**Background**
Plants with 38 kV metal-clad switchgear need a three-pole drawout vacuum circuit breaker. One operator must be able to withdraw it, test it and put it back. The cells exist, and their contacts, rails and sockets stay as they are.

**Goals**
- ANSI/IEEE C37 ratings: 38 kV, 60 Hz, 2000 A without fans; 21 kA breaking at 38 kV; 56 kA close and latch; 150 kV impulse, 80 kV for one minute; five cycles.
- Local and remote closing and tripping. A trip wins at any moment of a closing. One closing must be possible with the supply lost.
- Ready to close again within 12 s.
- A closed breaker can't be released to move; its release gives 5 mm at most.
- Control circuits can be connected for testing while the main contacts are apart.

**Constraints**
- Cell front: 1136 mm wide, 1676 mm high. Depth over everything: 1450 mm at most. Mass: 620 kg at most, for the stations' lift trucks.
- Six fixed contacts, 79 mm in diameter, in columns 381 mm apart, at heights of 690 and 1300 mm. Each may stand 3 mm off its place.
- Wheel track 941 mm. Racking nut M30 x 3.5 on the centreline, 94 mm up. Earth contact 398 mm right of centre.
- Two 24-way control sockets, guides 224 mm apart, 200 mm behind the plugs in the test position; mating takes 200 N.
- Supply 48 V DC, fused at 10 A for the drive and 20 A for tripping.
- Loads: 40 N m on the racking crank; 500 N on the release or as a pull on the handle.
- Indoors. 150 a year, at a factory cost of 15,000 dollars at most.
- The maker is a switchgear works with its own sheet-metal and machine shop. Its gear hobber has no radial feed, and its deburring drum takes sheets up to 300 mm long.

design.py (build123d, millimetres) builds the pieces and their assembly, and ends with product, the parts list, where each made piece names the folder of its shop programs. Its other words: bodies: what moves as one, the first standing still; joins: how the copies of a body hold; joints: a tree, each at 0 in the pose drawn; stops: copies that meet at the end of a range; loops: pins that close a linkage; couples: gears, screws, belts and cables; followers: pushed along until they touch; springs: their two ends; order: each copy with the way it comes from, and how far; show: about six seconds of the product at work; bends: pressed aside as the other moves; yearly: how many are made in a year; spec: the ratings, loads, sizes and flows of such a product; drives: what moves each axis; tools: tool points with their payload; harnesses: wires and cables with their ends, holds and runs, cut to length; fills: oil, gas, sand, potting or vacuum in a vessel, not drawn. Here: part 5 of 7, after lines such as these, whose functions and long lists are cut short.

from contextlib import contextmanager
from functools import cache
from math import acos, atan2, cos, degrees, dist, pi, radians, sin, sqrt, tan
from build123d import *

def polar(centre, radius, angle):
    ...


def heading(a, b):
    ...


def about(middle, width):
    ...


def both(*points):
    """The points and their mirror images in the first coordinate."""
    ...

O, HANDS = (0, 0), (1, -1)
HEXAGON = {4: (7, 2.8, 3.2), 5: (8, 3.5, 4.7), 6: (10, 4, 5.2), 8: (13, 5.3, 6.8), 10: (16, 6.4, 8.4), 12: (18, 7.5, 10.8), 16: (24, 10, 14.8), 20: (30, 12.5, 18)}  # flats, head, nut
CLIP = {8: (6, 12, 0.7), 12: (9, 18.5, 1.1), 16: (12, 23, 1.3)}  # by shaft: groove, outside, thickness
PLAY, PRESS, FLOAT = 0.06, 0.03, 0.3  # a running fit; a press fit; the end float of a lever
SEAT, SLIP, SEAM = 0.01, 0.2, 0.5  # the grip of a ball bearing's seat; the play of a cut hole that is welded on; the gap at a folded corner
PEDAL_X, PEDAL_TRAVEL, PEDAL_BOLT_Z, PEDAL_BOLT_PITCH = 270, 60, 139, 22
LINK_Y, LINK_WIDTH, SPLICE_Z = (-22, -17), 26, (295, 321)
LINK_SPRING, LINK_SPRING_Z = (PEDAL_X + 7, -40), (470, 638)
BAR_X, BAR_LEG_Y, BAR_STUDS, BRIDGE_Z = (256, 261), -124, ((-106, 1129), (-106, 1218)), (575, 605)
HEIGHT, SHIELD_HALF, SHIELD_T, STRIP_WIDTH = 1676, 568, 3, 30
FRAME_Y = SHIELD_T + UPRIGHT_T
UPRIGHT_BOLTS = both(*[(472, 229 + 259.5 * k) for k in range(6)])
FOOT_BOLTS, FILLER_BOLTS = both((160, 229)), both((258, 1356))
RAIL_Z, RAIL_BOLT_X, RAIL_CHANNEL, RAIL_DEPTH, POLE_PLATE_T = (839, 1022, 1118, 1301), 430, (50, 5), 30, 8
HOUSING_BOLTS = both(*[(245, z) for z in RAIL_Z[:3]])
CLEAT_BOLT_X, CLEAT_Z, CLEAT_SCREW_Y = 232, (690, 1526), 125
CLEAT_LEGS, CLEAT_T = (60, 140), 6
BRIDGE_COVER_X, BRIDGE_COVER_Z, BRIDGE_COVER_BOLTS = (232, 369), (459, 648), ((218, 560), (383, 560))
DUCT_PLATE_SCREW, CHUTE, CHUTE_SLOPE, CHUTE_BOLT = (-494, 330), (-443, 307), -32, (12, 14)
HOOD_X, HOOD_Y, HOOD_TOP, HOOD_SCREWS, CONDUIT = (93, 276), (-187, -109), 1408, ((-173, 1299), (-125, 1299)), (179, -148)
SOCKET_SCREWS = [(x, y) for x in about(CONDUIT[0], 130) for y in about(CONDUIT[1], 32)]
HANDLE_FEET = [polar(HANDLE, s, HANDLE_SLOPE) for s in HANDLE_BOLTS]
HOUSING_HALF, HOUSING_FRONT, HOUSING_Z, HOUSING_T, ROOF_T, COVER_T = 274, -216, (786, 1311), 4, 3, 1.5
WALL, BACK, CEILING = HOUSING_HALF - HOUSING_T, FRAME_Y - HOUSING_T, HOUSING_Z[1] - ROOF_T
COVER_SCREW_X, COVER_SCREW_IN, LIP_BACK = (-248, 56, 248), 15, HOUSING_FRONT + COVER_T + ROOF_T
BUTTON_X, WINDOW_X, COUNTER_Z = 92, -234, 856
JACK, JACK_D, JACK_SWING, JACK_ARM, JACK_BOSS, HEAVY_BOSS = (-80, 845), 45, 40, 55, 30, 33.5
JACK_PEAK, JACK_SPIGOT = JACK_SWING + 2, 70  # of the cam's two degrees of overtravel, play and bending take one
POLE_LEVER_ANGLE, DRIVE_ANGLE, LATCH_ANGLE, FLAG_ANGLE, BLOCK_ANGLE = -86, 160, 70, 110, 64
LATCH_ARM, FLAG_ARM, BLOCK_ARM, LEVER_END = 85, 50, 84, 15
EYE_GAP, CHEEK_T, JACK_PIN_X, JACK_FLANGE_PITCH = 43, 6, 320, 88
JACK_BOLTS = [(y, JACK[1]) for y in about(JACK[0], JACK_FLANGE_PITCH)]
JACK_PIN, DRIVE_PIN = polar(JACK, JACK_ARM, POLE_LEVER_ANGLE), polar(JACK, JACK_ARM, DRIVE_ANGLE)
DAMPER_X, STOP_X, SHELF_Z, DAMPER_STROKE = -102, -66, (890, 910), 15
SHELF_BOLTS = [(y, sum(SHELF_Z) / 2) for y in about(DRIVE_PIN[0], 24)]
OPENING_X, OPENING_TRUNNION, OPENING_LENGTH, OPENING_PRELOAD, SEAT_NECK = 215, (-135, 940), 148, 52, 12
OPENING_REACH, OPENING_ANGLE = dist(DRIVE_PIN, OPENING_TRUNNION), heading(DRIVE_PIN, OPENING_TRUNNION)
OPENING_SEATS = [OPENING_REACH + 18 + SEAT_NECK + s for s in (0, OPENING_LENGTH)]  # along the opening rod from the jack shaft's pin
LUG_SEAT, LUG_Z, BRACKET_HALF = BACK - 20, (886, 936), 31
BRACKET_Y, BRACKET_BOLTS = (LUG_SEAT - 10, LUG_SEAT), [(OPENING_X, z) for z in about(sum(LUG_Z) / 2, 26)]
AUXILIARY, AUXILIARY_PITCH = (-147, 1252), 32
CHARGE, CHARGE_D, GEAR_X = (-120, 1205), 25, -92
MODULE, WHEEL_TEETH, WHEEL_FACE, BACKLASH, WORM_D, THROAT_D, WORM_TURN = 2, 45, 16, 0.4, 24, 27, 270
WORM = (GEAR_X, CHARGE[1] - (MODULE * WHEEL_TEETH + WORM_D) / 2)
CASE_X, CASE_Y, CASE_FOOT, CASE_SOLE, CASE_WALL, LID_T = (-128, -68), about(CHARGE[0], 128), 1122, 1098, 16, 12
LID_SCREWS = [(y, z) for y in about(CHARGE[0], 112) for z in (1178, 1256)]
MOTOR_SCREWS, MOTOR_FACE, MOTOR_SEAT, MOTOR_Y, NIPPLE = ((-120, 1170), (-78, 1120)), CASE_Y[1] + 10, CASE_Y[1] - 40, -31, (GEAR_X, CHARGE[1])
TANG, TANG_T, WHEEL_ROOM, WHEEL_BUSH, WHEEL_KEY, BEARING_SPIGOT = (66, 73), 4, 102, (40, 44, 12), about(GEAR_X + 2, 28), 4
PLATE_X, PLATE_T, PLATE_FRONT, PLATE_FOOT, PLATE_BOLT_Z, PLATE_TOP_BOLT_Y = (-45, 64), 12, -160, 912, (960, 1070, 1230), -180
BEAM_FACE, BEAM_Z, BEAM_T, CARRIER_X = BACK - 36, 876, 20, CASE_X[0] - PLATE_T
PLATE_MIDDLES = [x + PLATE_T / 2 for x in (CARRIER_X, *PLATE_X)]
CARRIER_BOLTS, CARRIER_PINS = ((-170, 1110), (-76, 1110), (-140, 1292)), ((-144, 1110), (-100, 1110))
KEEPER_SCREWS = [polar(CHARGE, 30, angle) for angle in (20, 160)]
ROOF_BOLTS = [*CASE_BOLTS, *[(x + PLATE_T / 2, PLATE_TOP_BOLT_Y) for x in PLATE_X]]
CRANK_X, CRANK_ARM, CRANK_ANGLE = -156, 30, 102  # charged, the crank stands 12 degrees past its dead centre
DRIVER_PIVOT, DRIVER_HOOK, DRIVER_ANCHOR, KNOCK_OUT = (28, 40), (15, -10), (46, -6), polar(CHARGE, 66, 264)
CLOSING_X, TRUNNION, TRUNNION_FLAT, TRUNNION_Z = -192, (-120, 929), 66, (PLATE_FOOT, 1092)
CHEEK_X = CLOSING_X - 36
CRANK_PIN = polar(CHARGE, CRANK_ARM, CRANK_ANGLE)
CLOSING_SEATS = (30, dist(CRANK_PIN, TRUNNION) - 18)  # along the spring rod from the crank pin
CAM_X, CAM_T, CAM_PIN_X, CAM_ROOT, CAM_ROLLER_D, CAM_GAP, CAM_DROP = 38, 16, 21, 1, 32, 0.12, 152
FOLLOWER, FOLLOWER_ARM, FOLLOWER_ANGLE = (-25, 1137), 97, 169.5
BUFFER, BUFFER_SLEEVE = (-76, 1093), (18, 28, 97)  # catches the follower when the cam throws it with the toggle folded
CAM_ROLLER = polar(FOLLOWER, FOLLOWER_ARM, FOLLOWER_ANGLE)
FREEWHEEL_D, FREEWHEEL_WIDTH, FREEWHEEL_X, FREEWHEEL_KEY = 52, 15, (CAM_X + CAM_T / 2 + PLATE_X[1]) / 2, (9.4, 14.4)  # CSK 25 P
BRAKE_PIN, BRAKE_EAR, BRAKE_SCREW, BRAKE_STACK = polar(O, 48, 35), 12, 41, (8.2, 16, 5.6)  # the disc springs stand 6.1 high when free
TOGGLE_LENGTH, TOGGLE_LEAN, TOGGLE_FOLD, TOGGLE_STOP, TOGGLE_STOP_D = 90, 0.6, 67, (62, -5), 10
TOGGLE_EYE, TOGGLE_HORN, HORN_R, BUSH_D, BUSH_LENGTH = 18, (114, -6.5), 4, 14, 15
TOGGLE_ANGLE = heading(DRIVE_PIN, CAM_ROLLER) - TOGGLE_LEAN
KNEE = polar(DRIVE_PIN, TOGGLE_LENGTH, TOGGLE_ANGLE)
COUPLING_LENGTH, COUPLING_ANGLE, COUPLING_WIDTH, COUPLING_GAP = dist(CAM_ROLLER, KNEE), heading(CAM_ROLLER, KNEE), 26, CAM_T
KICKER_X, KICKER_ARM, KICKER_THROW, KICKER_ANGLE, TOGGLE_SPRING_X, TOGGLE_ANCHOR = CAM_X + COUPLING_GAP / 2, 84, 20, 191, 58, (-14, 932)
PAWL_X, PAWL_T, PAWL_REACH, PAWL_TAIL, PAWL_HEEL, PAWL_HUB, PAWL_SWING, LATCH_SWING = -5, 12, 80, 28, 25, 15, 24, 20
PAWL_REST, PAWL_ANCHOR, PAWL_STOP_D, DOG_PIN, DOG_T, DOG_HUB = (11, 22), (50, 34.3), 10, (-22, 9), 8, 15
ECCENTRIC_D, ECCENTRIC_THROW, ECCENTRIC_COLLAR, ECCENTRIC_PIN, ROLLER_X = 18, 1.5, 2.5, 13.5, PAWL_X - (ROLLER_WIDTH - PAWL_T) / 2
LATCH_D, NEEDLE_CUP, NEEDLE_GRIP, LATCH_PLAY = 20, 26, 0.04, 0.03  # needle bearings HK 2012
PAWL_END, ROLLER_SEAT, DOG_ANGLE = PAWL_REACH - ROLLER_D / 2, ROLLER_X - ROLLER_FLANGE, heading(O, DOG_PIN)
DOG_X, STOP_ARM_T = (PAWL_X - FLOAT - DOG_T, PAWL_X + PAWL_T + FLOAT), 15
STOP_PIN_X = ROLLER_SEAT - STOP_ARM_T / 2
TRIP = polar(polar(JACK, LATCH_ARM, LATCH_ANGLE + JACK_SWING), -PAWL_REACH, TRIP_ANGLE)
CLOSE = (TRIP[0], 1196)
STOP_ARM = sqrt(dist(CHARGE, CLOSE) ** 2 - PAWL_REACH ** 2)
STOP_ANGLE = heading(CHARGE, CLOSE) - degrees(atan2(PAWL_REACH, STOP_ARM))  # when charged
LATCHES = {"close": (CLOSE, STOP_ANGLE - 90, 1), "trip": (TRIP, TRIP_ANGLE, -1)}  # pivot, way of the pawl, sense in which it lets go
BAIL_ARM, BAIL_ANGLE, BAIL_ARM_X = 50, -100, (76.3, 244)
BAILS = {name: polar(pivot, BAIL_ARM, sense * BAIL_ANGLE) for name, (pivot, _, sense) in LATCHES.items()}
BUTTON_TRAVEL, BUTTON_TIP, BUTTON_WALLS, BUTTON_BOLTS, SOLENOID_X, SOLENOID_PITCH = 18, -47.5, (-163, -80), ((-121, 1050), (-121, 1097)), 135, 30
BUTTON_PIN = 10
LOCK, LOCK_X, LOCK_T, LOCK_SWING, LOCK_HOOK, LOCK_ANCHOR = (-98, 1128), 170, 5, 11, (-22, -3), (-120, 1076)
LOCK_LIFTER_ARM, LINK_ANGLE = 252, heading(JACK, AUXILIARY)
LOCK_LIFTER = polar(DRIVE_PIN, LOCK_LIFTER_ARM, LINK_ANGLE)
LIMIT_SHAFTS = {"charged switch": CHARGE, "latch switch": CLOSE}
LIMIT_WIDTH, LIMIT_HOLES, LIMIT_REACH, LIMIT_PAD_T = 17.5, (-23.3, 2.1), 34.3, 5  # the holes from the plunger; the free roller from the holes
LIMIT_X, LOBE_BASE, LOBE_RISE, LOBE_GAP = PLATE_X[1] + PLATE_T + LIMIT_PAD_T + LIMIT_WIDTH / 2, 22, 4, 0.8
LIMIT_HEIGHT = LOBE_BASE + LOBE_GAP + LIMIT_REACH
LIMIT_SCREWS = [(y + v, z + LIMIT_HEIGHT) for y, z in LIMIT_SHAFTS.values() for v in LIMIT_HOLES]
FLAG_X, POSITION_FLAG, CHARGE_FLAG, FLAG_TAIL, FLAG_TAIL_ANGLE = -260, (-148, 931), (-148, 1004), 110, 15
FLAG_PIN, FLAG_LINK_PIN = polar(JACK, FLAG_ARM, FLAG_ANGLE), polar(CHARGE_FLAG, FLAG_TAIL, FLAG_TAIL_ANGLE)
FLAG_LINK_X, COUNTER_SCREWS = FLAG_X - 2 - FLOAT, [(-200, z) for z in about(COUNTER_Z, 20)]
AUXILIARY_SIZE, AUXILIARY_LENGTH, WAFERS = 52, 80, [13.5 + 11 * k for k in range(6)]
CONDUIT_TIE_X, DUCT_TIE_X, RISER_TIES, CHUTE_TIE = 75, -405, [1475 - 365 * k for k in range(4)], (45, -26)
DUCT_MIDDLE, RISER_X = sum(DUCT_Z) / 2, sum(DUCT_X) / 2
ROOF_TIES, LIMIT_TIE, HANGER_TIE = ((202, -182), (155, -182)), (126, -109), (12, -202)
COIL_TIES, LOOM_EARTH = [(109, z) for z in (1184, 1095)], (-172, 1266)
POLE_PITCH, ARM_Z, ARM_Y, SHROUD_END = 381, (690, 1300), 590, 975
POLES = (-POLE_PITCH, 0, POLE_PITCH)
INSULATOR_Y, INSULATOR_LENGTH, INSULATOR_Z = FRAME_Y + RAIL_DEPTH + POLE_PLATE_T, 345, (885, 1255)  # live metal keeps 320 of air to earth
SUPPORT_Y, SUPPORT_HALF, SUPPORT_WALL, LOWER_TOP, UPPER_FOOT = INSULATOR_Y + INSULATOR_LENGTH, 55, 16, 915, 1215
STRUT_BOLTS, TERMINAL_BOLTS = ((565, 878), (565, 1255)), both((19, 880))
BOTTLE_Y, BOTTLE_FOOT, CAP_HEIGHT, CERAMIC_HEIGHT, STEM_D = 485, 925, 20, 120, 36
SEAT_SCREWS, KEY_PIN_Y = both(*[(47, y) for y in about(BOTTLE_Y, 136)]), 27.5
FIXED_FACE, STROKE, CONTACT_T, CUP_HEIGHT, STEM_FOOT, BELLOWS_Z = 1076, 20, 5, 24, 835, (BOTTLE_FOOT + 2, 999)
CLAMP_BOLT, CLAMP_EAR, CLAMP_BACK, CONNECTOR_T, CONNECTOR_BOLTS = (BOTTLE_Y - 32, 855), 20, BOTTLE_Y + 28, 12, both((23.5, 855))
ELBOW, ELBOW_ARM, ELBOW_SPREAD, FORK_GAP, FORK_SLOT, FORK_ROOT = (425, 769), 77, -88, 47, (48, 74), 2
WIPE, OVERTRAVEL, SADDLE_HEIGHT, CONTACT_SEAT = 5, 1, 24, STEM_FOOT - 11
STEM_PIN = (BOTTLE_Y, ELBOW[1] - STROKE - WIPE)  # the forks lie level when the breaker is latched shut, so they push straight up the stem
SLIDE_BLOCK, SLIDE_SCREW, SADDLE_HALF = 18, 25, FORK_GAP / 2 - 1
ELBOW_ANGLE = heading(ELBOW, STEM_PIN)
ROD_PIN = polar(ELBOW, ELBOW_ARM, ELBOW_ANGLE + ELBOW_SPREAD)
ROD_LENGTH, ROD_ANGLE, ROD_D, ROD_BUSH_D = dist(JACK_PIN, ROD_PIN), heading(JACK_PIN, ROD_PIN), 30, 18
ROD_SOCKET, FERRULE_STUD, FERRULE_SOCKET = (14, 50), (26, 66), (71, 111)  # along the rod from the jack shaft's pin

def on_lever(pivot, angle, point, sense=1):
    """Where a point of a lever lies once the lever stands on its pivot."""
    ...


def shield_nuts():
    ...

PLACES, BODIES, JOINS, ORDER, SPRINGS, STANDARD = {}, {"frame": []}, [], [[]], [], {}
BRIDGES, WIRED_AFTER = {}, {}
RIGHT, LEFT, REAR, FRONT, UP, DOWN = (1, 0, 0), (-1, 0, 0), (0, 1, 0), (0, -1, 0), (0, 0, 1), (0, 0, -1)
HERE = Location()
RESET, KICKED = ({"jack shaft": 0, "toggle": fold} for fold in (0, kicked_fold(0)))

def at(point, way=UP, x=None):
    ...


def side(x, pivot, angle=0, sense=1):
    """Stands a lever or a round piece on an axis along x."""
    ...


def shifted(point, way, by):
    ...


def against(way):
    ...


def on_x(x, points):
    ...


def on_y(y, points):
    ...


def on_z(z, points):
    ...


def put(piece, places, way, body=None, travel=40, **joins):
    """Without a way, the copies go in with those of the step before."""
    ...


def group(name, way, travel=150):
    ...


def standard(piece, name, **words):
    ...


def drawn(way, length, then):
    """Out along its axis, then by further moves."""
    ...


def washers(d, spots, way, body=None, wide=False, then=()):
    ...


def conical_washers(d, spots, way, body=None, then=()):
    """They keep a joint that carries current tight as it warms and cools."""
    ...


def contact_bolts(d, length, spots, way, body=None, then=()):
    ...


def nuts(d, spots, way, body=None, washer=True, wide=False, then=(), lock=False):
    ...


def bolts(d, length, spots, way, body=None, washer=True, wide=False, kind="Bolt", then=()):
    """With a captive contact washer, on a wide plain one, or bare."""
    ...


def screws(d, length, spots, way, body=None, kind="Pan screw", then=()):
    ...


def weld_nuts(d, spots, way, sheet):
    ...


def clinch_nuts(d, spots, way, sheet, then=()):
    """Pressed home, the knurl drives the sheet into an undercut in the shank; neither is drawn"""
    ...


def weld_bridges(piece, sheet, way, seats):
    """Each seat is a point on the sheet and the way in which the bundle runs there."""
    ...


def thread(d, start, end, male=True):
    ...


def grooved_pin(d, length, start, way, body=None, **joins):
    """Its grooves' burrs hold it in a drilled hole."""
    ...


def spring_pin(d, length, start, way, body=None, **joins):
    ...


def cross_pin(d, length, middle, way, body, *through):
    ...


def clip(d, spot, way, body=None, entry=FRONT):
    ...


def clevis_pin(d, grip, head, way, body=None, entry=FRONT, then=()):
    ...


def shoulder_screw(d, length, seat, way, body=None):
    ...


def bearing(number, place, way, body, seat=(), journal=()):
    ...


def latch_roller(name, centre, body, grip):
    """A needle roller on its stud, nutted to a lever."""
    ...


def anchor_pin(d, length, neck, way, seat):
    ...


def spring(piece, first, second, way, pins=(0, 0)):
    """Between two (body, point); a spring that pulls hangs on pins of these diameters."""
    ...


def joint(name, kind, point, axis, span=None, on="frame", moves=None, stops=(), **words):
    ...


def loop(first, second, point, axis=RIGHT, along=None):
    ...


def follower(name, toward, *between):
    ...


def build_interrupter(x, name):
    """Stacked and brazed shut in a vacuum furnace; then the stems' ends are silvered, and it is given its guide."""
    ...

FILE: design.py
def build_pole(x, name):
    contact, saddle, elbow, pole = f"contact {name}", f"saddle {name}", f"angle lever {name}", Pos(x)
    slides = (f"right slide block {name}", f"left slide block {name}")
    for z in INSULATOR_Z:
        with group(f"insulator {name} {z}", REAR):
            inserts = put("Insulator insert", [at((x, INSULATOR_Y, z), REAR), at((x, SUPPORT_Y, z), FRONT)], UP)
            put("Pole insulator", at((x, INSULATOR_Y, z), REAR), UP, travel=80, overmould=inserts)
        bolts(16, 35, [(x, INSULATOR_Y - POLE_PLATE_T, z)], FRONT)
    put("Lower support", pole, REAR)
    bolts(16, 45, [(x, SUPPORT_Y + SUPPORT_WALL, INSULATOR_Z[0])], REAR)
    spring_pin(3, 8, (x, BOTTLE_Y + KEY_PIN_Y, LOWER_TOP), UP, press=put("Centring plate", pole, UP))
    screws(8, 25, [(x + u, y, BOTTLE_FOOT) for u, y in SEAT_SCREWS], UP, kind="Cap screw")
    with group(f"interrupter {name}", UP):
        build_interrupter(x, name)
    put("Upper support", pole, UP)
    bolts(16, 45, [(x, SUPPORT_Y + SUPPORT_WALL, INSULATOR_Z[1])], REAR)
    contact_bolts(16, 55, [(x, BOTTLE_Y, UPPER_FOOT + 18)], UP)
    with group(f"connector {name}", DOWN):
        put("Terminal clamp", pole, UP, contact, clamp=BODIES[contact][1])
        flexible = put("Flexible connector", pole, REAR)
        for k, (u, z) in enumerate(CONNECTOR_BOLTS, 1):
            with group(f"connector bolt {name} {k}", [(0, 27.8, 0), (0, 0, 60)]):
                contact_bolts(10, 30, [(x + u, CLAMP_BACK + CONNECTOR_T, z)], REAR, contact)
        put("Pressure plate", pole, UP)
    SPRINGS.append({"copy": flexible, "from": ["frame", (x, ARM_Y - 22, 900)], "to": [contact, (x, CLAMP_BACK + 6, STEM_FOOT + 40)]})  # it is limp, and bolted at both ends
    contact_bolts(10, 55, [(x + CLAMP_EAR, *CLAMP_BOLT)], RIGHT, contact)
    through_wall = [(-60, 0, 0), (0, 300, 0)]
    nuts(10, conical_washers(10, [(x - CLAMP_EAR, *CLAMP_BOLT)], LEFT, contact, through_wall), LEFT, contact, washer=False, then=through_wall)
    put("Terminal bar", pole, DOWN)
    contact_bolts(12, 60, [(x + u, ARM_Y + SUPPORT_WALL, z) for u, z in TERMINAL_BOLTS], REAR)
    with group(f"contact spring {name}", DOWN):
        stud = put("Drive stud", Pos(x, BOTTLE_Y), UP, contact)
        slider = put("Spring saddle", Pos(x, *STEM_PIN), UP, saddle, 140)
        spring("Contact spring", (contact, (x, BOTTLE_Y, CONTACT_SEAT)), (saddle, (x, BOTTLE_Y, STEM_PIN[1] + SADDLE_HEIGHT / 2)), UP)
        washers(16, [(x, BOTTLE_Y, CONTACT_SEAT)], UP, contact, wide=True)
        put(standard("Thin nut M16", "ISO4035 M16"), at((x, BOTTLE_Y, STEM_FOOT), DOWN), UP, contact)
        for hand, slide in zip(HANDS, slides):
            seat = (x + hand * SADDLE_HALF, *STEM_PIN)
            put("Slide block", side(seat[0], STEM_PIN, ELBOW_ANGLE, hand), (hand, 0, 0), slide)
            shoulder_screw(10, SLIDE_SCREW, seat, (hand, 0, 0), saddle)
    with group(elbow, [(0, *polar(O, -30, ELBOW_ANGLE)), (0, -40, 0), (0, 0, -120)]):
        hub = put("Lever hub", side(x, ELBOW), UP, elbow)
        for start, way in ((FORK_GAP / 2, RIGHT), (-FORK_GAP / 2 - CHEEK_T, LEFT)):
            put("Angle lever", side(x + start, ELBOW, ELBOW_ANGLE), way, elbow, weld=hub)
    clevis_pin(12, 2 * SUPPORT_HALF + 1, (x + SUPPORT_HALF + 0.5, *ELBOW), RIGHT, entry=DOWN)  # with end play for the casting's scatter
    for hand in HANDS:
        put("Pole strut", side(x + hand * SUPPORT_HALF, STRUT_BOLTS[0], 90, hand), REAR)
        screws(12, 30, washers(12, on_x(x + hand * (SUPPORT_HALF + 10), STRUT_BOLTS), (hand, 0, 0)), (hand, 0, 0), kind="Bolt")
    joint(elbow, "hinge", (x, *ELBOW), RIGHT, (0, 1 - ELBOW_ANGLE))
    joint(saddle, "slide", (x, *STEM_PIN), UP, (0, STROKE + WIPE + OVERTRAVEL))
    for hand, slide in zip(HANDS, slides):
        fork = (x + hand * (FORK_GAP + CHEEK_T) / 2, *STEM_PIN)
        joint(slide, "slide", fork, (0, *polar(O, -1, ELBOW_ANGLE)), (0, 5.5), elbow)
        loop(slide, saddle, fork)
    follower(contact, 1, stud, slider)  # the contact spring and the air's pressure push it shut


def fit_shield_and_poles():
    with group("shield", [(0, -5, 0), (0, 0, 150), (0, -100, 0)]):
        shield = put("Shield", HERE, UP)
        clinch_nuts(6, on_y(SHIELD_T, shield_nuts()), REAR, shield)
        put("Spring post", at((LINK_SPRING[0], 0, LINK_SPRING_Z[1]), FRONT), FRONT, weld=shield)
        put("Window strip", [Pos(hand * (HOUSING_HALF + SEAM + STRIP_WIDTH / 2)) for hand in HANDS], REAR, weld=shield)  # spot welded
        stud = standard("Weld screw M8x35", "DIN 34817 weld screw M8 x 35", material="mild steel S235", threads=[thread(8, (0, 0, -SHIELD_T), (0, 0, -35))])
        put(stud, [at(p, REAR) for p in on_y(SHIELD_T, BRIDGE_COVER_BOLTS)], REAR, weld=shield)
        weld_bridges("Tie bridge", shield, FRONT, {"conduit": ((CONDUIT_TIE_X, 0, DUCT_MIDDLE), LEFT), "duct": ((DUCT_TIE_X, 0, DUCT_MIDDLE), LEFT),
                                                   **{f"riser {k}": ((RISER_X, 0, z), DOWN) for k, z in enumerate(RISER_TIES, 1)},
                                                   "chute": on_y(0, [on_lever(CHUTE, CHUTE_SLOPE, CHUTE_TIE), polar(O, 1, CHUTE_SLOPE)])})
    bolts(8, 16, on_y(0, UPRIGHT_BOLTS + FOOT_BOLTS), FRONT)
    put("Barrier cleat", [at((0, 0, z), (0, 0, hand), (hand, 0, 0)) for z in CLEAT_Z for hand in HANDS], REAR)
    spots = both(*[(CLEAT_BOLT_X, z) for z in CLEAT_Z])
    bolts(8, 25, on_y(0, spots), FRONT)
    nuts(8, on_y(SHIELD_T + CLEAT_T, spots), REAR, wide=True)
    with group("poles", REAR):
        rails = put("Cross rail", [at((0, FRAME_Y, z), REAR, RIGHT) for z in RAIL_Z], UP)
        for rail, z in zip(rails, RAIL_Z):
            weld_nuts(12, on_y(FRAME_Y + RAIL_CHANNEL[1], both((RAIL_BOLT_X, z))), REAR, rail)
        put("Pole plate", [Pos(x) for x in POLES], REAR, weld=rails)
        for x, name in zip(POLES, "ABC"):
            build_pole(x, name)
    bolts(12, 25, on_y(SHIELD_T, both(*[(RAIL_BOLT_X, z) for z in RAIL_Z])), FRONT)

def build_gearbox():
    """Gives the knock-out pin."""
    wheel, worm, axis = "charging wheel", "worm", at((GEAR_X, CHARGE[0], WORM[1]), REAR, UP)
    case = put("Gear case", HERE, UP)
    put("Wheel bush", side(CASE_X[0] - 1.2, CHARGE), LEFT, press=case)  # it stands proud, as the charging flange's thrust face
    bearing(7201, at((GEAR_X, CASE_Y[0] + 6, WORM[1]), REAR), REAR, worm, case, "Worm-1")  # takes the worm's thrust of 2.5 kN
    with group("worm wheel", RIGHT):
        sleeve = put("Wheel sleeve", side(0, CHARGE), UP, wheel)
        put("Sleeve bush", side(CRANK_X + 12.3, CHARGE), LEFT, wheel, press=sleeve)
        put("Wheel key", side(0, CHARGE), REAR, wheel)
        put("Worm wheel", side(GEAR_X, CHARGE), RIGHT, wheel)
    put("Worm", axis * Rot(0, 0, WORM_TURN), {"from": REAR, "travel": 160, "lead": pi * MODULE, "at": (GEAR_X, CHARGE[0], WORM[1])}, worm)
    bearing(6201, at((GEAR_X, CASE_Y[1] - 10, WORM[1]), REAR), REAR, worm, case, "Worm-1")
    socket = put("Crank socket", axis * Rot(0, 0, WORM_TURN), FRONT, worm)
    cross_pin(4, 24, (GEAR_X, CHARGE[0] - 72, WORM[1]), (sin(radians(WORM_TURN)), 0, cos(radians(WORM_TURN))), worm, socket, "Worm-1")
    with group("gear lid", RIGHT):
        lid = put("Gear lid", HERE, UP)
        put("Wheel bush", side(CASE_X[1], CHARGE), LEFT, press=lid)
    screws(6, 25, on_x(CASE_X[1] + LID_T, LID_SCREWS), RIGHT, kind="Cap screw")
    put(standard("Grease nipple", "DIN 71412 A grease nipple M6", threads=[thread(6, (0, 0, 0), (0, 0, -5.5))]), at(*on_y(CASE_Y[0], [NIPPLE]), FRONT), FRONT, travel=8)
    put("Charging flange", side(CRANK_X + 12.5, CHARGE), LEFT, wheel)
    put("Motor spacer", HERE, REAR)
    put("Gear motor case", HERE, DOWN, travel=90)
    put("Gear motor shaft", axis * Rot(0, 0, WORM_TURN), None, worm)
    screws(6, 60, on_y(MOTOR_SEAT, MOTOR_SCREWS), FRONT, kind="Cap screw", then=[(0, -95, 0)])
    joint("charge", "hinge", (GEAR_X, *CHARGE), RIGHT, (0, 180), moves=wheel)  # the wheel only turns forward, half a turn for each charge
    joint(worm, "hinge", (GEAR_X, CHARGE[0], WORM[1]), REAR)
    return grooved_pin(8, 26, (CASE_X[0] + 12, *KNOCK_OUT), LEFT, press=case)


def fit_latch(name, main, bearer):
    """The pawl rides loose on its shaft, between two pinned dogs. Gives the pawl and what lifts it."""
    (pivot, angle, sense), latch, spindle, spring_x = LATCHES[name], f"{name} latch", f"{name} shaft", PAWL_X + PAWL_T + 5
    rest, anchor, hook, heel = (on_lever(pivot, angle, point, sense) for point in (PAWL_REST, PAWL_ANCHOR, (0, PAWL_TAIL), DOG_PIN))

    def dog(x):
        arm = put("Latch dog", side(x, pivot, heading(pivot, heel)), RIGHT, spindle, 270)
        cross_pin(4, 28, (x + DOG_T / 2, *pivot), (0, *polar(O, 1, heading(pivot, heel) + sense * 90)), spindle, arm, main)
        return arm

    inner = dog(DOG_X[0])
    pawl = put("Latch pawl", side(PAWL_X + PAWL_T * (sense < 0), pivot, angle, sense), RIGHT, latch, 270)
    lifter = spring_pin(6, 28, (DOG_X[0] + FLOAT, *heel), RIGHT, spindle, press=(inner, dog(DOG_X[1])))
    spring_pin(5, 20, (PAWL_X, *hook), RIGHT, latch, press=pawl)
    stops = grooved_pin(PAWL_STOP_D, 55, (PAWL_X + PAWL_T - 55, *rest), RIGHT, press=bearer), anchor_pin(PAWL_STOP_D, 60, (spring_x, *anchor), RIGHT, bearer)
    spring("Trip spring" if name == "trip" else "Latch spring", ("frame", (spring_x, *anchor)), (latch, (spring_x, *hook)), RIGHT, (PAWL_STOP_D, 5))
    joint(latch, "hinge", (PAWL_X, *pivot), (sense, 0, 0), (0, PAWL_SWING), stops=[(pawl, stop) for stop in stops])
    joint(spindle, "hinge", (PAWL_X, *pivot), (sense, 0, 0), (0, LATCH_SWING))
    return (pawl, lifter, *(["Latch roller-2"] if name == "trip" else []))


def switch_cam(pivot, angle, body, way):
    lobe, out = put("Switch cam", side(LIMIT_X, pivot, angle), way, body), (0, *polar(O, 1, angle + 90))
    put(standard("Set screw M6x10", "ISO4026 M6x10"), at(shifted((LIMIT_X, *pivot), out, (LATCH_D - LATCH_PLAY) / 2 + 10), out), out, body, 14)
    return lobe


def fit_rebound_brake(main):
    cam, seat, ear = "cam shaft", side(FREEWHEEL_X, CHARGE), (FREEWHEEL_X, *on_lever(CHARGE, 0, (-BRAKE_EAR, BRAKE_SCREW)))
    put("Freewheel spacer", side(CAM_X + CAM_T / 2, CHARGE), RIGHT, cam, 60)
    put("Freewheel key", seat, REAR, cam, 10)
    ring = put("Freewheel outer ring", seat, RIGHT, travel=60)
    put("Freewheel inner ring", seat, None, cam, press=main)
    put("Brake collar", seat, RIGHT, travel=60, clamp=ring)
    put("Brake springs", at(ear, FRONT), FRONT)
    screws(8, 30, [shifted(ear, FRONT, BRAKE_STACK[2])], FRONT, kind="Cap screw")
    put("Freewheel spacer", side(FREEWHEEL_X + FREEWHEEL_WIDTH / 2, CHARGE), RIGHT, cam)


def fit_close_lock(bracket):
    lock, hook, x = "close lock", on_lever(LOCK, 0, LOCK_HOOK), LOCK_X - 6.5
    spring_pin(4, 14, (LOCK_X, *LOCK_ANCHOR), LEFT, press=bracket)
    with group(lock, drawn(RIGHT, 20, [(0, 0, -30), (0, -200, 0)])):
        catch = put("Close lock", side(LOCK_X + 0.5, LOCK), UP, lock)
        spring_pin(4, 14, (LOCK_X + 0.5 + LOCK_T, *hook), LEFT, lock, press=catch)
    shoulder_screw(8, LOCK_T + 1, (LOCK_X, *LOCK), RIGHT)
    nuts(6, [(LOCK_X - 3, *LOCK)], LEFT, washer=False)
    spring("Lock spring", ("frame", (x, *LOCK_ANCHOR)), (lock, (x, *hook)), LEFT, (4, 4))
    joint(lock, "hinge", (LOCK_X + 3, *LOCK), RIGHT, (0, LOCK_SWING))


def build_mechanism():
    cam, driver, lever, bars = "cam shaft", "driver pawl", "cam follower", "coupling bars"
    first, second = PLATE_X
    disc_face, pawl_pivot, tail = CRANK_X + 12, on_lever(CHARGE, 0, DRIVER_PIVOT), on_lever(CHARGE, 0, on_lever(DRIVER_PIVOT, 0, DRIVER_HOOK))
    toggle_hook = on_lever(DRIVE_PIN, TOGGLE_ANGLE, TOGGLE_STOP)
    knock_out = build_gearbox()
    with group("crank", LEFT):
        main = put("Cam shaft", side(0, CHARGE), UP, cam)
        disc = put("Crank disc", side(CRANK_X, CHARGE), LEFT, cam, weld=main)
        put("Crank pin", side(disc_face, CRANK_PIN, sense=-1), LEFT, cam, weld=disc)
        put("Driver pivot", side(CRANK_X, pawl_pivot), RIGHT, cam, weld=disc)
        spring_pin(4, 26, (CRANK_X, *on_lever(CHARGE, 0, DRIVER_ANCHOR)), RIGHT, cam, press=disc)
        pawl = put("Driver pawl", side(disc_face, pawl_pivot), RIGHT, driver)
        spring_pin(4, 14, (disc_face + 1, *tail), RIGHT, driver, press=pawl)
        clip(12, (disc_face + 8, *pawl_pivot), RIGHT, cam, UP)
        spring("Driver spring", (cam, (disc_face + 11.5, *on_lever(CHARGE, 0, DRIVER_ANCHOR))), (driver, (disc_face + 11.5, *tail)), RIGHT, (4, 4))
    # The cam shaft runs in the plates; the wheel takes it along through the driver pawl, and the closing spring throws it ahead
    joint("closing stroke", "hinge", (GEAR_X, *CHARGE), RIGHT, on="charging wheel", moves=cam, after={"charge": 180, "close button": BUTTON_TRAVEL, "jack shaft": JACK_PEAK, "toggle": 0})
    joint(driver, "hinge", (disc_face, *pawl_pivot), RIGHT, (0, 19), cam)
    follower(driver, -1, pawl, "Charging flange-1", knock_out)

    with group("left plate", RIGHT):
        left = put("Mechanism plate", Pos(first), RIGHT)
        bearing(6005, side(first - BEARING_SPIGOT, CHARGE), RIGHT, cam, left, main)
        put("Needle bearing", [side(first, pivot) for pivot in (CLOSE, TRIP)], RIGHT, press=left)
        spindles = {name: put(f"{name.capitalize()} shaft", side(0, pivot), LEFT, f"{name} shaft", 310) for name, (pivot, _, _) in LATCHES.items()}
        for name, (pivot, _, _) in LATCHES.items():
            clip(16, (first - FLOAT, *pivot), LEFT, f"{name} shaft", DOWN)
    put("Short spacer", side(first + PLATE_T - BEARING_SPIGOT, CHARGE), RIGHT, cam)
    with group("stop arm", RIGHT):
        arm = put("Stop arm", side(STOP_PIN_X, CHARGE, STOP_ANGLE + 180), UP, cam)
        latch_roller("stop roller", polar(CHARGE, STOP_ARM, STOP_ANGLE + 180), cam, STOP_ARM_T)
    cross_pin(8, 50, (STOP_PIN_X, *CHARGE), (0, *polar(O, 1, STOP_ANGLE - 90)), cam, arm, main)
    lifters = {name: fit_latch(name, spindle, left) for name, spindle in spindles.items()}
    put("Follower axle", [side(0, centre) for centre in (FOLLOWER, BUFFER)], RIGHT)
    put("Follower buffer", side(first + PLATE_T, BUFFER), RIGHT, travel=120)
    with group("cam and follower", RIGHT):
        inner = COUPLING_GAP / 2
        web = put("Bar web", side(CAM_X, KNEE, COUPLING_ANGLE), UP, bars)
        put("Toggle bush", side(CAM_X - BUSH_LENGTH / 2, KNEE), RIGHT, bars, press=web)
        for start, way in ((inner, RIGHT), (-inner - CHEEK_T, LEFT)):
            put("Coupling bar", side(CAM_X + start, CAM_ROLLER, COUPLING_ANGLE), way, bars, weld=web)
        with group("toggle", DOWN):
            stop = put("Toggle pin", side(CAM_X, toggle_hook), UP, "toggle")
            for start, way in ((inner + FLOAT, RIGHT), (-inner - FLOAT - CHEEK_T, LEFT)):
                put("Toggle link", side(CAM_X + start, DRIVE_PIN, TOGGLE_ANGLE), way, "toggle", weld=stop)
        clevis_pin(12, 30, (CAM_X - 15, *KNEE), LEFT, "toggle")
        with group("follower", REAR):
            hub = put("Follower hub", side(0, FOLLOWER), UP, lever)
            for start, way in ((14.5, RIGHT), (-14.5 - CHEEK_T, LEFT)):
                put("Follower cheek", side(CAM_X + start, FOLLOWER, FOLLOWER_ANGLE), way, lever, weld=hub)
        with group("cam roller", UP, 40):
            roller = put("Cam roller", side(CAM_X, CAM_ROLLER), UP, "cam roller")
            put("Toggle bush", side(CAM_X - BUSH_LENGTH / 2, CAM_ROLLER), RIGHT, "cam roller", press=roller)
        clevis_pin(12, 42, (CAM_X - 21, *CAM_ROLLER), LEFT, lever)
        profile = put("Closing cam", side(CAM_X, CHARGE), UP, cam, 80)
    cross_pin(8, 36, (CAM_PIN_X, *CHARGE), FRONT, cam, profile, main)
    joint(lever, "hinge", (CAM_X, *FOLLOWER), RIGHT, (-0.2, 24.4))
    joint("cam roller", "hinge", (CAM_X, *CAM_ROLLER), RIGHT, on=lever)
    joint(bars, "hinge", (CAM_X, *CAM_ROLLER), RIGHT, on=lever)
    joint("toggle", "hinge", (CAM_X, *KNEE), RIGHT, (0, TOGGLE_FOLD), bars, stops=((stop, web), None), after={"jack shaft": 0})
    kicker = put("Toggle kicker", side(KICKER_X, TRIP, KICKER_ANGLE), RIGHT, "trip shaft", 220)
    cross_pin(3, 30, (KICKER_X + CHEEK_T / 2, *TRIP), (0, *polar(O, 1, KICKER_ANGLE + 90)), "trip shaft", kicker, spindles["trip"])
    fit_rebound_brake(main)
    with group("right plate", RIGHT, 200):
        right = put("Mechanism plate", Pos(second), RIGHT)
        bearing(6005, side(second, CHARGE), RIGHT, cam, right, main)
        put("Needle bearing", [side(second, pivot) for pivot in (CLOSE, TRIP)], RIGHT, press=right)
        anchor_pin(6, 20, (TOGGLE_SPRING_X, *TOGGLE_ANCHOR), LEFT, right)
        grooved_pin(PAWL_STOP_D, 28, (second + PLATE_T, *on_lever(CHARGE, 0, BRAKE_PIN)), LEFT, press=right)
    spring("Toggle spring", ("frame", (TOGGLE_SPRING_X, *TOGGLE_ANCHOR)), ("toggle", (TOGGLE_SPRING_X, *toggle_hook)), DOWN, (6, 8))
    bolts(6, 12, on_x(second + PLATE_T, KEEPER_SCREWS), RIGHT, wide=True)

    bracket = put("Button bracket", HERE, RIGHT)
    bolts(6, 16, on_x(second + PLATE_T + 3, BUTTON_BOLTS), RIGHT)
    fit_close_lock(bracket)
    for name, (pivot, _, sense) in LATCHES.items():
        spindle, button, coil_body, z = f"{name} shaft", f"{name} button", f"{name} coil", BAILS[name][1]
        wall, kicks = BUTTON_WALLS[1] - 3, {"after": KICKED} if name == "trip" else {}
        with group(f"{name} bail", RIGHT, 190):
            bail = put("Bail rod", side(0, BAILS[name]), RIGHT, spindle)
            arms = [put("Bail arm", side(x, pivot, sense * BAIL_ANGLE), way, spindle, weld=bail) for x, way in zip(BAIL_ARM_X, (LEFT, RIGHT))]
            if name == "close":
                latch_lobe = switch_cam(pivot, 66, spindle, UP)
        for x, arm in zip(BAIL_ARM_X, arms):
            cross_pin(4, 28, (x + 4, *pivot), (0, *polar(O, sense, sense * BAIL_ANGLE + 90)), spindle, arm, spindles[name])
        case = put(f"{name.capitalize()} solenoid case", at((SOLENOID_X, wall, z), REAR, RIGHT), FRONT)
        plunger = put(f"{name.capitalize()} solenoid plunger", at((SOLENOID_X, wall, z), REAR, RIGHT), None, coil_body)
        spots = [(x, BUTTON_WALLS[1], z) for x in about(SOLENOID_X, SOLENOID_PITCH)]
        put(standard("Wave washer M4", "DIN137 M4"), [at(p, REAR) for p in spots], REAR, travel=8)
        screws(4, 10, [shifted(p, REAR, 0.5) for p in spots], REAR, kind="Cap screw")
        rod = put("Button rod", at((BUTTON_X, 0, z), REAR, RIGHT), FRONT, button)
        clips = [clip(8, (BUTTON_X, y, z), REAR, button, (0, 0, sense)) for y in (BUTTON_WALLS[0] + 3, wall - BUTTON_TRAVEL - CLIP[8][2])]
        spring("Button spring", ("frame", (BUTTON_X, BUTTON_WALLS[0], z)), (button, (BUTTON_X, HOUSING_FRONT + 16, z)), FRONT)
        cap = put(f"{name.capitalize()} button", at((BUTTON_X, HOUSING_FRONT, z), REAR, RIGHT), FRONT, button)
        cross_pin(3, 26, (BUTTON_X, HOUSING_FRONT + BUTTON_PIN, z), RIGHT, button, rod, cap)
        joint(button, "slide", (BUTTON_X, wall, z), REAR, (0, BUTTON_TRAVEL), stops=[(c, bracket) for c in clips], **kicks)
        joint(coil_body, "slide", (SOLENOID_X, wall, z), REAR, (0, BUTTON_TRAVEL), stops=(None, (plunger, case)), **kicks)
        follower(spindle, -1, bail, rod, plunger, "Interlock bar-1")
        follower(f"{name} latch", -1, *lifters[name])
    for (name, (y, z)), lobe in zip(LIMIT_SHAFTS.items(), (switch_cam(CHARGE, 259, cam, RIGHT), latch_lobe)):
        seat = at((LIMIT_X, y, z + LIMIT_HEIGHT), DOWN, LEFT)
        put("Switch pad", side(second + PLATE_T, (y, z + LIMIT_HEIGHT)), RIGHT)
        put("Limit switch case", seat, RIGHT)
        follower(name, -1, put("Limit switch plunger", seat, None, name), lobe)
        joint(name, "slide", (LIMIT_X, y, z + LIMIT_HEIGHT), UP, (0, 4.5))
    screws(4, 30, on_x(LIMIT_X + LIMIT_WIDTH / 2, LIMIT_SCREWS), RIGHT, kind="Cap screw")

    down = (0, *polar(O, 1, heading(CRANK_PIN, TRUNNION)))
    eye = (CLOSING_X, *CRANK_PIN)
    top, foot = (shifted(eye, down, s) for s in CLOSING_SEATS)
    for spot in on_x(CASE_X[0] + 16, CARRIER_PINS):
        spring_pin(10, 28, spot, LEFT, press=("Gear case-1", "Gear carrier-1"))
    with group("closing spring", LEFT):
        carrier = put("Gear carrier", Pos(CARRIER_X), UP)
        put("Damper shelf", HERE, RIGHT, weld=carrier)
        base = put("Trunnion plate", HERE, LEFT, weld=carrier)
        put("Trunnion cheek", Pos(CHEEK_X), LEFT, weld=base)
        put("Trunnion", at((CLOSING_X, *TRUNNION), down, RIGHT), LEFT, "trunnion", 110)
        put("Spring seat", at(foot, against(down)), against(down), "trunnion")
        spring("Closing spring", ("spring rod", top), ("trunnion", foot), against(down))
        put("Spring seat", at(top, down), against(down), "spring rod")
        with group("spring rod", against(down), 320):
            head = put("Spring eye", at(eye, down, RIGHT), UP, "spring rod")
            put("Eye bush", side(CLOSING_X - 10, CRANK_PIN), LEFT, "spring rod", press=head)
            put("Spring rod", at(eye, down, RIGHT), down, "spring rod")
    bolts(10, 30, on_x(CARRIER_X, CARRIER_BOLTS), LEFT)
    bolts(8, 25, on_x(first + PLATE_T, SHELF_BOLTS), RIGHT)
    clip(16, (CLOSING_X - 10.2, *CRANK_PIN), LEFT, cam, UP)
    joint("trunnion", "hinge", (CLOSING_X, *TRUNNION), RIGHT, (-8, 6))
    joint("spring rod", "slide", (CLOSING_X, *TRUNNION), down, (-1, 2 * CRANK_ARM), "trunnion")
    loop("spring rod", cam, eye)


def fit_opening_spring():
    """It goes in slack, and is drawn up by its nut once the eye is pinned."""
    rod, cradle, pin, up = "opening rod", "opening trunnion", (OPENING_X, *DRIVE_PIN), (0, *polar(O, 1, OPENING_ANGLE))
    (foot, top), centre, thin_nut = (shifted(pin, up, s) for s in OPENING_SEATS), (OPENING_X, *OPENING_TRUNNION), standard("Thin nut M16", "ISO4035 M16")
    with group("spring bracket", FRONT, 220):
        back = put("Spring bracket", HERE, UP)
        put("Spring cheek", [Pos(OPENING_X + x) for x in (-BRACKET_HALF, BRACKET_HALF - CHEEK_T)], FRONT, weld=back)
    bolts(10, 25, on_y(BRACKET_Y[0], BRACKET_BOLTS), FRONT)
    put("Opening trunnion", at(centre, up, RIGHT), drawn(LEFT, 66, [(0, -120, 0)]), cradle)
    with group("opening spring", drawn(up, 76, [(0, -130, 0)])):
        put("Opening rod", at(pin, up, RIGHT), UP, rod)
        nuts(16, [shifted(top, up, 6)], up, rod, washer=False, then=[shifted((0, 0, 0), up, 40)])
        put(thin_nut, at(shifted(top, up, 6 + HEXAGON[16][2]), up), up, rod, 60)
        put("Spring seat", at(top, against(up)), against(up), rod, 250)
        spring("Opening spring", (cradle, foot), (rod, top), {"from": against(up), "travel": 250})
        put("Opening seat", at(foot, up), against(up), cradle, 100)
    put(thin_nut, at(shifted(pin, up, ROD_SOCKET[1]), up, RIGHT), drawn(against(up), 36, [(0, -120, 0)]), rod)
    put("Rod eye", at(pin, up, RIGHT), drawn(against(up), 28, [(0, -120, 0)]), rod)
    joint(cradle, "hinge", centre, RIGHT, (-2.6, 0.1))
    joint(rod, "slide", centre, against(up), (0, 40), cradle)
    loop(rod, "jack shaft", pin)


def fit_jack_shaft():
    jack, cheeks = "jack shaft", (EYE_GAP / 2, -EYE_GAP / 2 - CHEEK_T)
    spring_levers = (OPENING_X - EYE_GAP / 2 - 12, OPENING_X + EYE_GAP / 2)
    levers = [("Flag lever", FLAG_X + 4, FLAG_ANGLE), ("Latch lever", ROLLER_SEAT - ECCENTRIC_COLLAR - 12, LATCH_ANGLE), ("Drive lever", CAM_X - BUSH_LENGTH / 2, DRIVE_ANGLE), ("Blocking lever", BAR_X[0] - 1.5, BLOCK_ANGLE),
              *[("Pole cheek", x, POLE_LEVER_ANGLE) for x in cheeks], *[("Jack lever", x, DRIVE_ANGLE) for x in (DAMPER_X - 6, STOP_X - 6, *spring_levers)]]
    with group(jack, DOWN):
        main = put("Jack shaft", side(0, JACK), UP, jack)
        for piece, x, angle in sorted(levers, key=lambda lever: lever[1]):
            put(piece, side(x, JACK, angle), RIGHT, jack, weld=main)
        put("Toggle bush", side(CAM_X - BUSH_LENGTH / 2, DRIVE_PIN), RIGHT, jack, 20, press="Drive lever-1")
        eccentric = put("Latch eccentric", side(ROLLER_SEAT - ECCENTRIC_COLLAR, polar(JACK, LATCH_ARM - ECCENTRIC_THROW, LATCH_ANGLE), LATCH_ANGLE), RIGHT, jack, 14)
        latch_roller("latch roller", polar(JACK, LATCH_ARM, LATCH_ANGLE), jack, ECCENTRIC_COLLAR + 12)
        spring_pin(4, 14, (ROLLER_SEAT, *polar(JACK, LATCH_ARM - ECCENTRIC_THROW - ECCENTRIC_PIN, LATCH_ANGLE)), LEFT, jack, press=("Latch lever-1", eccentric))
    for hand in HANDS:
        out = (hand, 0, 0)
        with group(f"jack bearing {1 + (hand < 0)}", out):
            seat = side(hand * HOUSING_HALF, JACK, 0, hand)
            bearing(6007, seat, against(out), jack, put("Bearing flange", seat, out), main)
        bolts(8, 30, on_x(hand * (HOUSING_HALF + 18), JACK_BOLTS), out)
        with group(f"outer crank {1 + (hand < 0)}", out):
            sleeve = put("Crank sleeve", side(0, JACK, 0, hand), UP, jack)
            for x in sorted(cheeks, reverse=hand < 0):
                put("Pole cheek", side(hand * POLE_PITCH + x, JACK, POLE_LEVER_ANGLE), out, jack, weld=sleeve)
        cross_pin(10, 45, (hand * JACK_PIN_X, *JACK), FRONT, jack, sleeve, main)
    clevis_pin(12, 30, (CAM_X + 15, *DRIVE_PIN), RIGHT, jack)
    grooved_pin(6, 12, (FLAG_X - 2, *FLAG_PIN), RIGHT, jack, press="Flag lever-1")
    joint(jack, "hinge", (0, *JACK), RIGHT, (0, JACK_PEAK), stops=(("Jack lever-2", "Stop bolt-1"), None), after={"toggle": 0})
    loop("toggle", jack, (CAM_X, *DRIVE_PIN))

    y, tip = DRIVE_PIN[0], DRIVE_PIN[1] + LEVER_END
    put(standard("Nut M10", "ISO4032 M10"), Pos(STOP_X, y, SHELF_Z[1]), UP)
    put(standard("Stop bolt", "ISO4017 M10x45"), Pos(STOP_X, y, tip + 45), UP, travel=50)
    put("Damper body", Pos(DAMPER_X, y, tip), UP)
    put("Damper plunger", Pos(DAMPER_X, y, tip), None, "damper")
    put(standard("Thin nut M20", "ISO4035 M20x1.5"), at((DAMPER_X, y, SHELF_Z[1]), UP, REAR), UP, travel=85)
    joint("damper", "slide", (DAMPER_X, y, SHELF_Z[0]), DOWN, (0, DAMPER_STROKE))
    follower("damper", 1, "Damper plunger-1", "Jack lever-1")

    switch, crank_pin = side(WALL - AUXILIARY_LENGTH, AUXILIARY), polar(AUXILIARY, JACK_ARM, DRIVE_ANGLE)
    fit_opening_spring()
    put("Auxiliary switch case", switch, FRONT)
    put("Auxiliary switch crank", switch * Rot(0, 0, DRIVE_ANGLE), None, "auxiliary switch")
    bolts(5, 16, [(HOUSING_HALF, y, AUXILIARY[1]) for y in about(AUXILIARY[0], AUXILIARY_PITCH)], RIGHT, kind="Cap screw")
    with group("switch link", FRONT):
        bar = put("Switch link", side(spring_levers[0] - 3.5, DRIVE_PIN, LINK_ANGLE), UP, "switch link")
        lifter = grooved_pin(6, 12, (spring_levers[0] - 0.5, *LOCK_LIFTER), LEFT, "switch link", press=bar)
    follower("close lock", 1, "Close lock-1", lifter, "Bail rod-1")
    shoulder_screw(8, 4, (spring_levers[0], *crank_pin), LEFT, "auxiliary switch")
    clevis_pin(12, 71, (spring_levers[0] - 4, *DRIVE_PIN), LEFT, jack)
    joint("switch link", "hinge", (spring_levers[0] - 2, *DRIVE_PIN), RIGHT, on=jack)
    joint("auxiliary switch", "hinge", (WALL - 60, *AUXILIARY), RIGHT, (0, JACK_PEAK))
    loop("switch link", "auxiliary switch", (spring_levers[0] - 2, *crank_pin))

def build_operator():
    housing = put("Operator housing", HERE, UP)
    weld_nuts(10, on_y(BACK, HOUSING_BOLTS), FRONT, housing)
    for hand in HANDS:
        weld_nuts(8, on_x(hand * WALL, JACK_BOLTS + HANDLE_FEET), (-hand, 0, 0), housing)
    beam = put("Housing beam", HERE, FRONT, travel=220, weld=housing)
    put("Lug plate", HERE, [(-10, 0, 0), (0, -250, 0)], weld=(housing, beam))
    clinch_nuts(5, on_x(WALL, HOOD_SCREWS), LEFT, housing, [(0, -100, 0)])
    with group("roof", UP):
        roof = put("Operator roof", HERE, FRONT, weld=housing)
        clinch_nuts(6, [(x, LIP_BACK, HOUSING_Z[1] - COVER_SCREW_IN) for x in COVER_SCREW_X], REAR, roof)
        clinch_nuts(4, on_z(CEILING, SOCKET_SCREWS), DOWN, roof)
        right, left, limit, hanger = on_z(CEILING, [*ROOF_TIES, LIMIT_TIE, HANGER_TIE])
        weld_bridges("Tie bridge", roof, DOWN, {"roof right": (right, RIGHT), "roof left": (left, LEFT), "roof rear": (limit, REAR)})
        weld_bridges("Tie hanger", roof, DOWN, {"hanger": (hanger, LEFT)})
    put("Flag stud", [side(-WALL, pivot) for pivot in (POSITION_FLAG, CHARGE_FLAG)], RIGHT, weld=housing)
    with group("mechanism", [(0, -6, 0), (0, 0, -24), (0, -400, 0)]):
        build_mechanism()
    bolts(8, 20, on_z(HOUSING_Z[1], ROOF_BOLTS), UP, wide=True, kind="Cap screw")
    bolts(8, 20, [(x, FRAME_Y, z) for x in PLATE_MIDDLES for z in PLATE_BOLT_Z], REAR)
    bolts(8, 55, [(x, FRAME_Y, BEAM_Z) for x in PLATE_MIDDLES], REAR)
    put("Bar spacer", [at(p, LEFT) for p in on_x(WALL, BAR_STUDS)], FRONT)
    bar = put("Interlock bar", HERE, [(0, -40, 0), (0, 0, -15), (0, -200, 0)], "pedal")
    guides = put("Bar stud", [at(p, LEFT) for p in on_x(WALL, BAR_STUDS)], LEFT)
    bolts(8, 20, on_x(HOUSING_HALF, BAR_STUDS), RIGHT)
    joint("pedal", "slide", (sum(BAR_X) / 2, *BAR_STUDS[0]), DOWN, (0, PEDAL_TRAVEL), stops=[(bar, guides[0])] * 2, after=KICKED)
    put("Flag link", side(FLAG_LINK_X, CRANK_PIN, heading(CRANK_PIN, FLAG_LINK_PIN)), [(-6, 0, 0), (0, -250, 0)], "flag link")
    clip(8, (FLAG_LINK_X - 0.2, *CRANK_PIN), LEFT, "cam shaft", UP)
    joint("flag link", "hinge", (FLAG_LINK_X + 1, *CRANK_PIN), RIGHT, on="cam shaft")
    onto_stud = [(10, 0, 0), (0, -200, 0)]
    with group("charge flag", onto_stud):
        flag = put("Charge flag", side(FLAG_X, CHARGE_FLAG), UP, "charge flag")
        put("Flag pin", side(FLAG_X + 2, FLAG_LINK_PIN, sense=-1), LEFT, "charge flag", weld=flag)
    put("Position flag", side(FLAG_X, POSITION_FLAG), onto_stud, "position flag")
    for pivot in (POSITION_FLAG, CHARGE_FLAG):
        clip(8, (FLAG_X + 2.1, *pivot), RIGHT, entry=DOWN)
    clip(8, (FLAG_LINK_X - 0.2, *FLAG_LINK_PIN), LEFT, "charge flag", DOWN)
    joint("charge flag", "hinge", (FLAG_X, *CHARGE_FLAG), LEFT, (-1, 35))
    loop("flag link", "charge flag", (FLAG_LINK_X + 1, *FLAG_LINK_PIN))
    joint("position flag", "hinge", (FLAG_X, *POSITION_FLAG), LEFT, (0, 32))
    loop("position flag", "jack shaft", (FLAG_X + 1, *FLAG_PIN), along=(0, *polar(O, 1, heading(POSITION_FLAG, FLAG_PIN))))
    fit_jack_shaft()
    put("Operator socket", Pos(*CONDUIT, HOUSING_Z[1]), UP)
    screws(4, 12, on_z(HOUSING_Z[1] + 5, SOCKET_SCREWS), UP)
    WIRED_AFTER["operator"], = bolts(5, 12, on_x(PLATE_X[1] + PLATE_T, [LOOM_EARTH]), RIGHT)


def fit_operator():
    with group("operator", FRONT):
        build_operator()
    bolts(10, 20, on_y(FRAME_Y + RAIL_CHANNEL[1], HOUSING_BOLTS), REAR)
    along = (0, *polar(O, 1, ROD_ANGLE))
    for x, name in zip(POLES, "ABC"):
        rod, pin = f"push rod {name}", (x, *JACK_PIN)
        seat = at(pin, along, RIGHT)
        with group(rod, {"turn": {"at": pin, "axis": RIGHT, "angle": -5}, "path": [(0, *polar(O, 160, ROD_ANGLE - 5)), (0, 0, -150), (0, 900, 0)]}):
            glass = put("Push rod", seat, UP, rod)
            put("Rod bush", side(x, ROD_PIN), RIGHT, rod, glue=glass)
            put("Rod ferrule", seat, against(along), rod, 50, glue=glass)
            put(standard("Thin nut M16", "ISO4035 M16"), seat * Pos(0, 0, ROD_SOCKET[1]), against(along), rod)
            put("Rod eye", seat, against(along), rod)
        for end, gap, then in ((JACK_PIN, EYE_GAP, ()), (ROD_PIN, FORK_GAP, [(0, 0, -100)])):
            grip = gap + 2 * CHEEK_T + 1
            clevis_pin(12, grip, (x + grip / 2, *end), RIGHT, rod, DOWN, then)
        joint(rod, "hinge", pin, RIGHT, on="jack shaft")
        loop(rod, f"angle lever {name}", (x, *ROD_PIN))
    with group("upper link", [(10, 0, 0), (0, -200, 0)]):
        upper = put("Upper link", Pos(PEDAL_X), UP, "pedal")
        put("Interlock bridge", Pos(BAR_X[1]), FRONT, "pedal", weld=upper)
        spring_pin(5, 28, (LINK_SPRING[0], LINK_Y[0], LINK_SPRING_Z[0]), FRONT, "pedal", press=upper)
    spring("Link spring", ("frame", (*LINK_SPRING, LINK_SPRING_Z[1])), ("pedal", (*LINK_SPRING, LINK_SPRING_Z[0])), RIGHT, (7, 5))
    bolts(8, 20, [(PEDAL_X, LINK_Y[0] - 5, z) for z in SPLICE_Z], FRONT, "pedal")
    put(standard("Nut M8", "ISO4032 M8"), [at((PEDAL_X, LINK_Y[1], z), REAR) for z in SPLICE_Z], drawn(REAR, 9.5, [(40, 0, 0), (0, -60, 0)]), "pedal")
    bolts(6, 20, [(BAR_X[1] + 5, BAR_LEG_Y, z) for z in BRIDGE_Z], RIGHT, "pedal")
    nuts(6, [(BAR_X[0], BAR_LEG_Y, z) for z in BRIDGE_Z], LEFT, "pedal", washer=False)
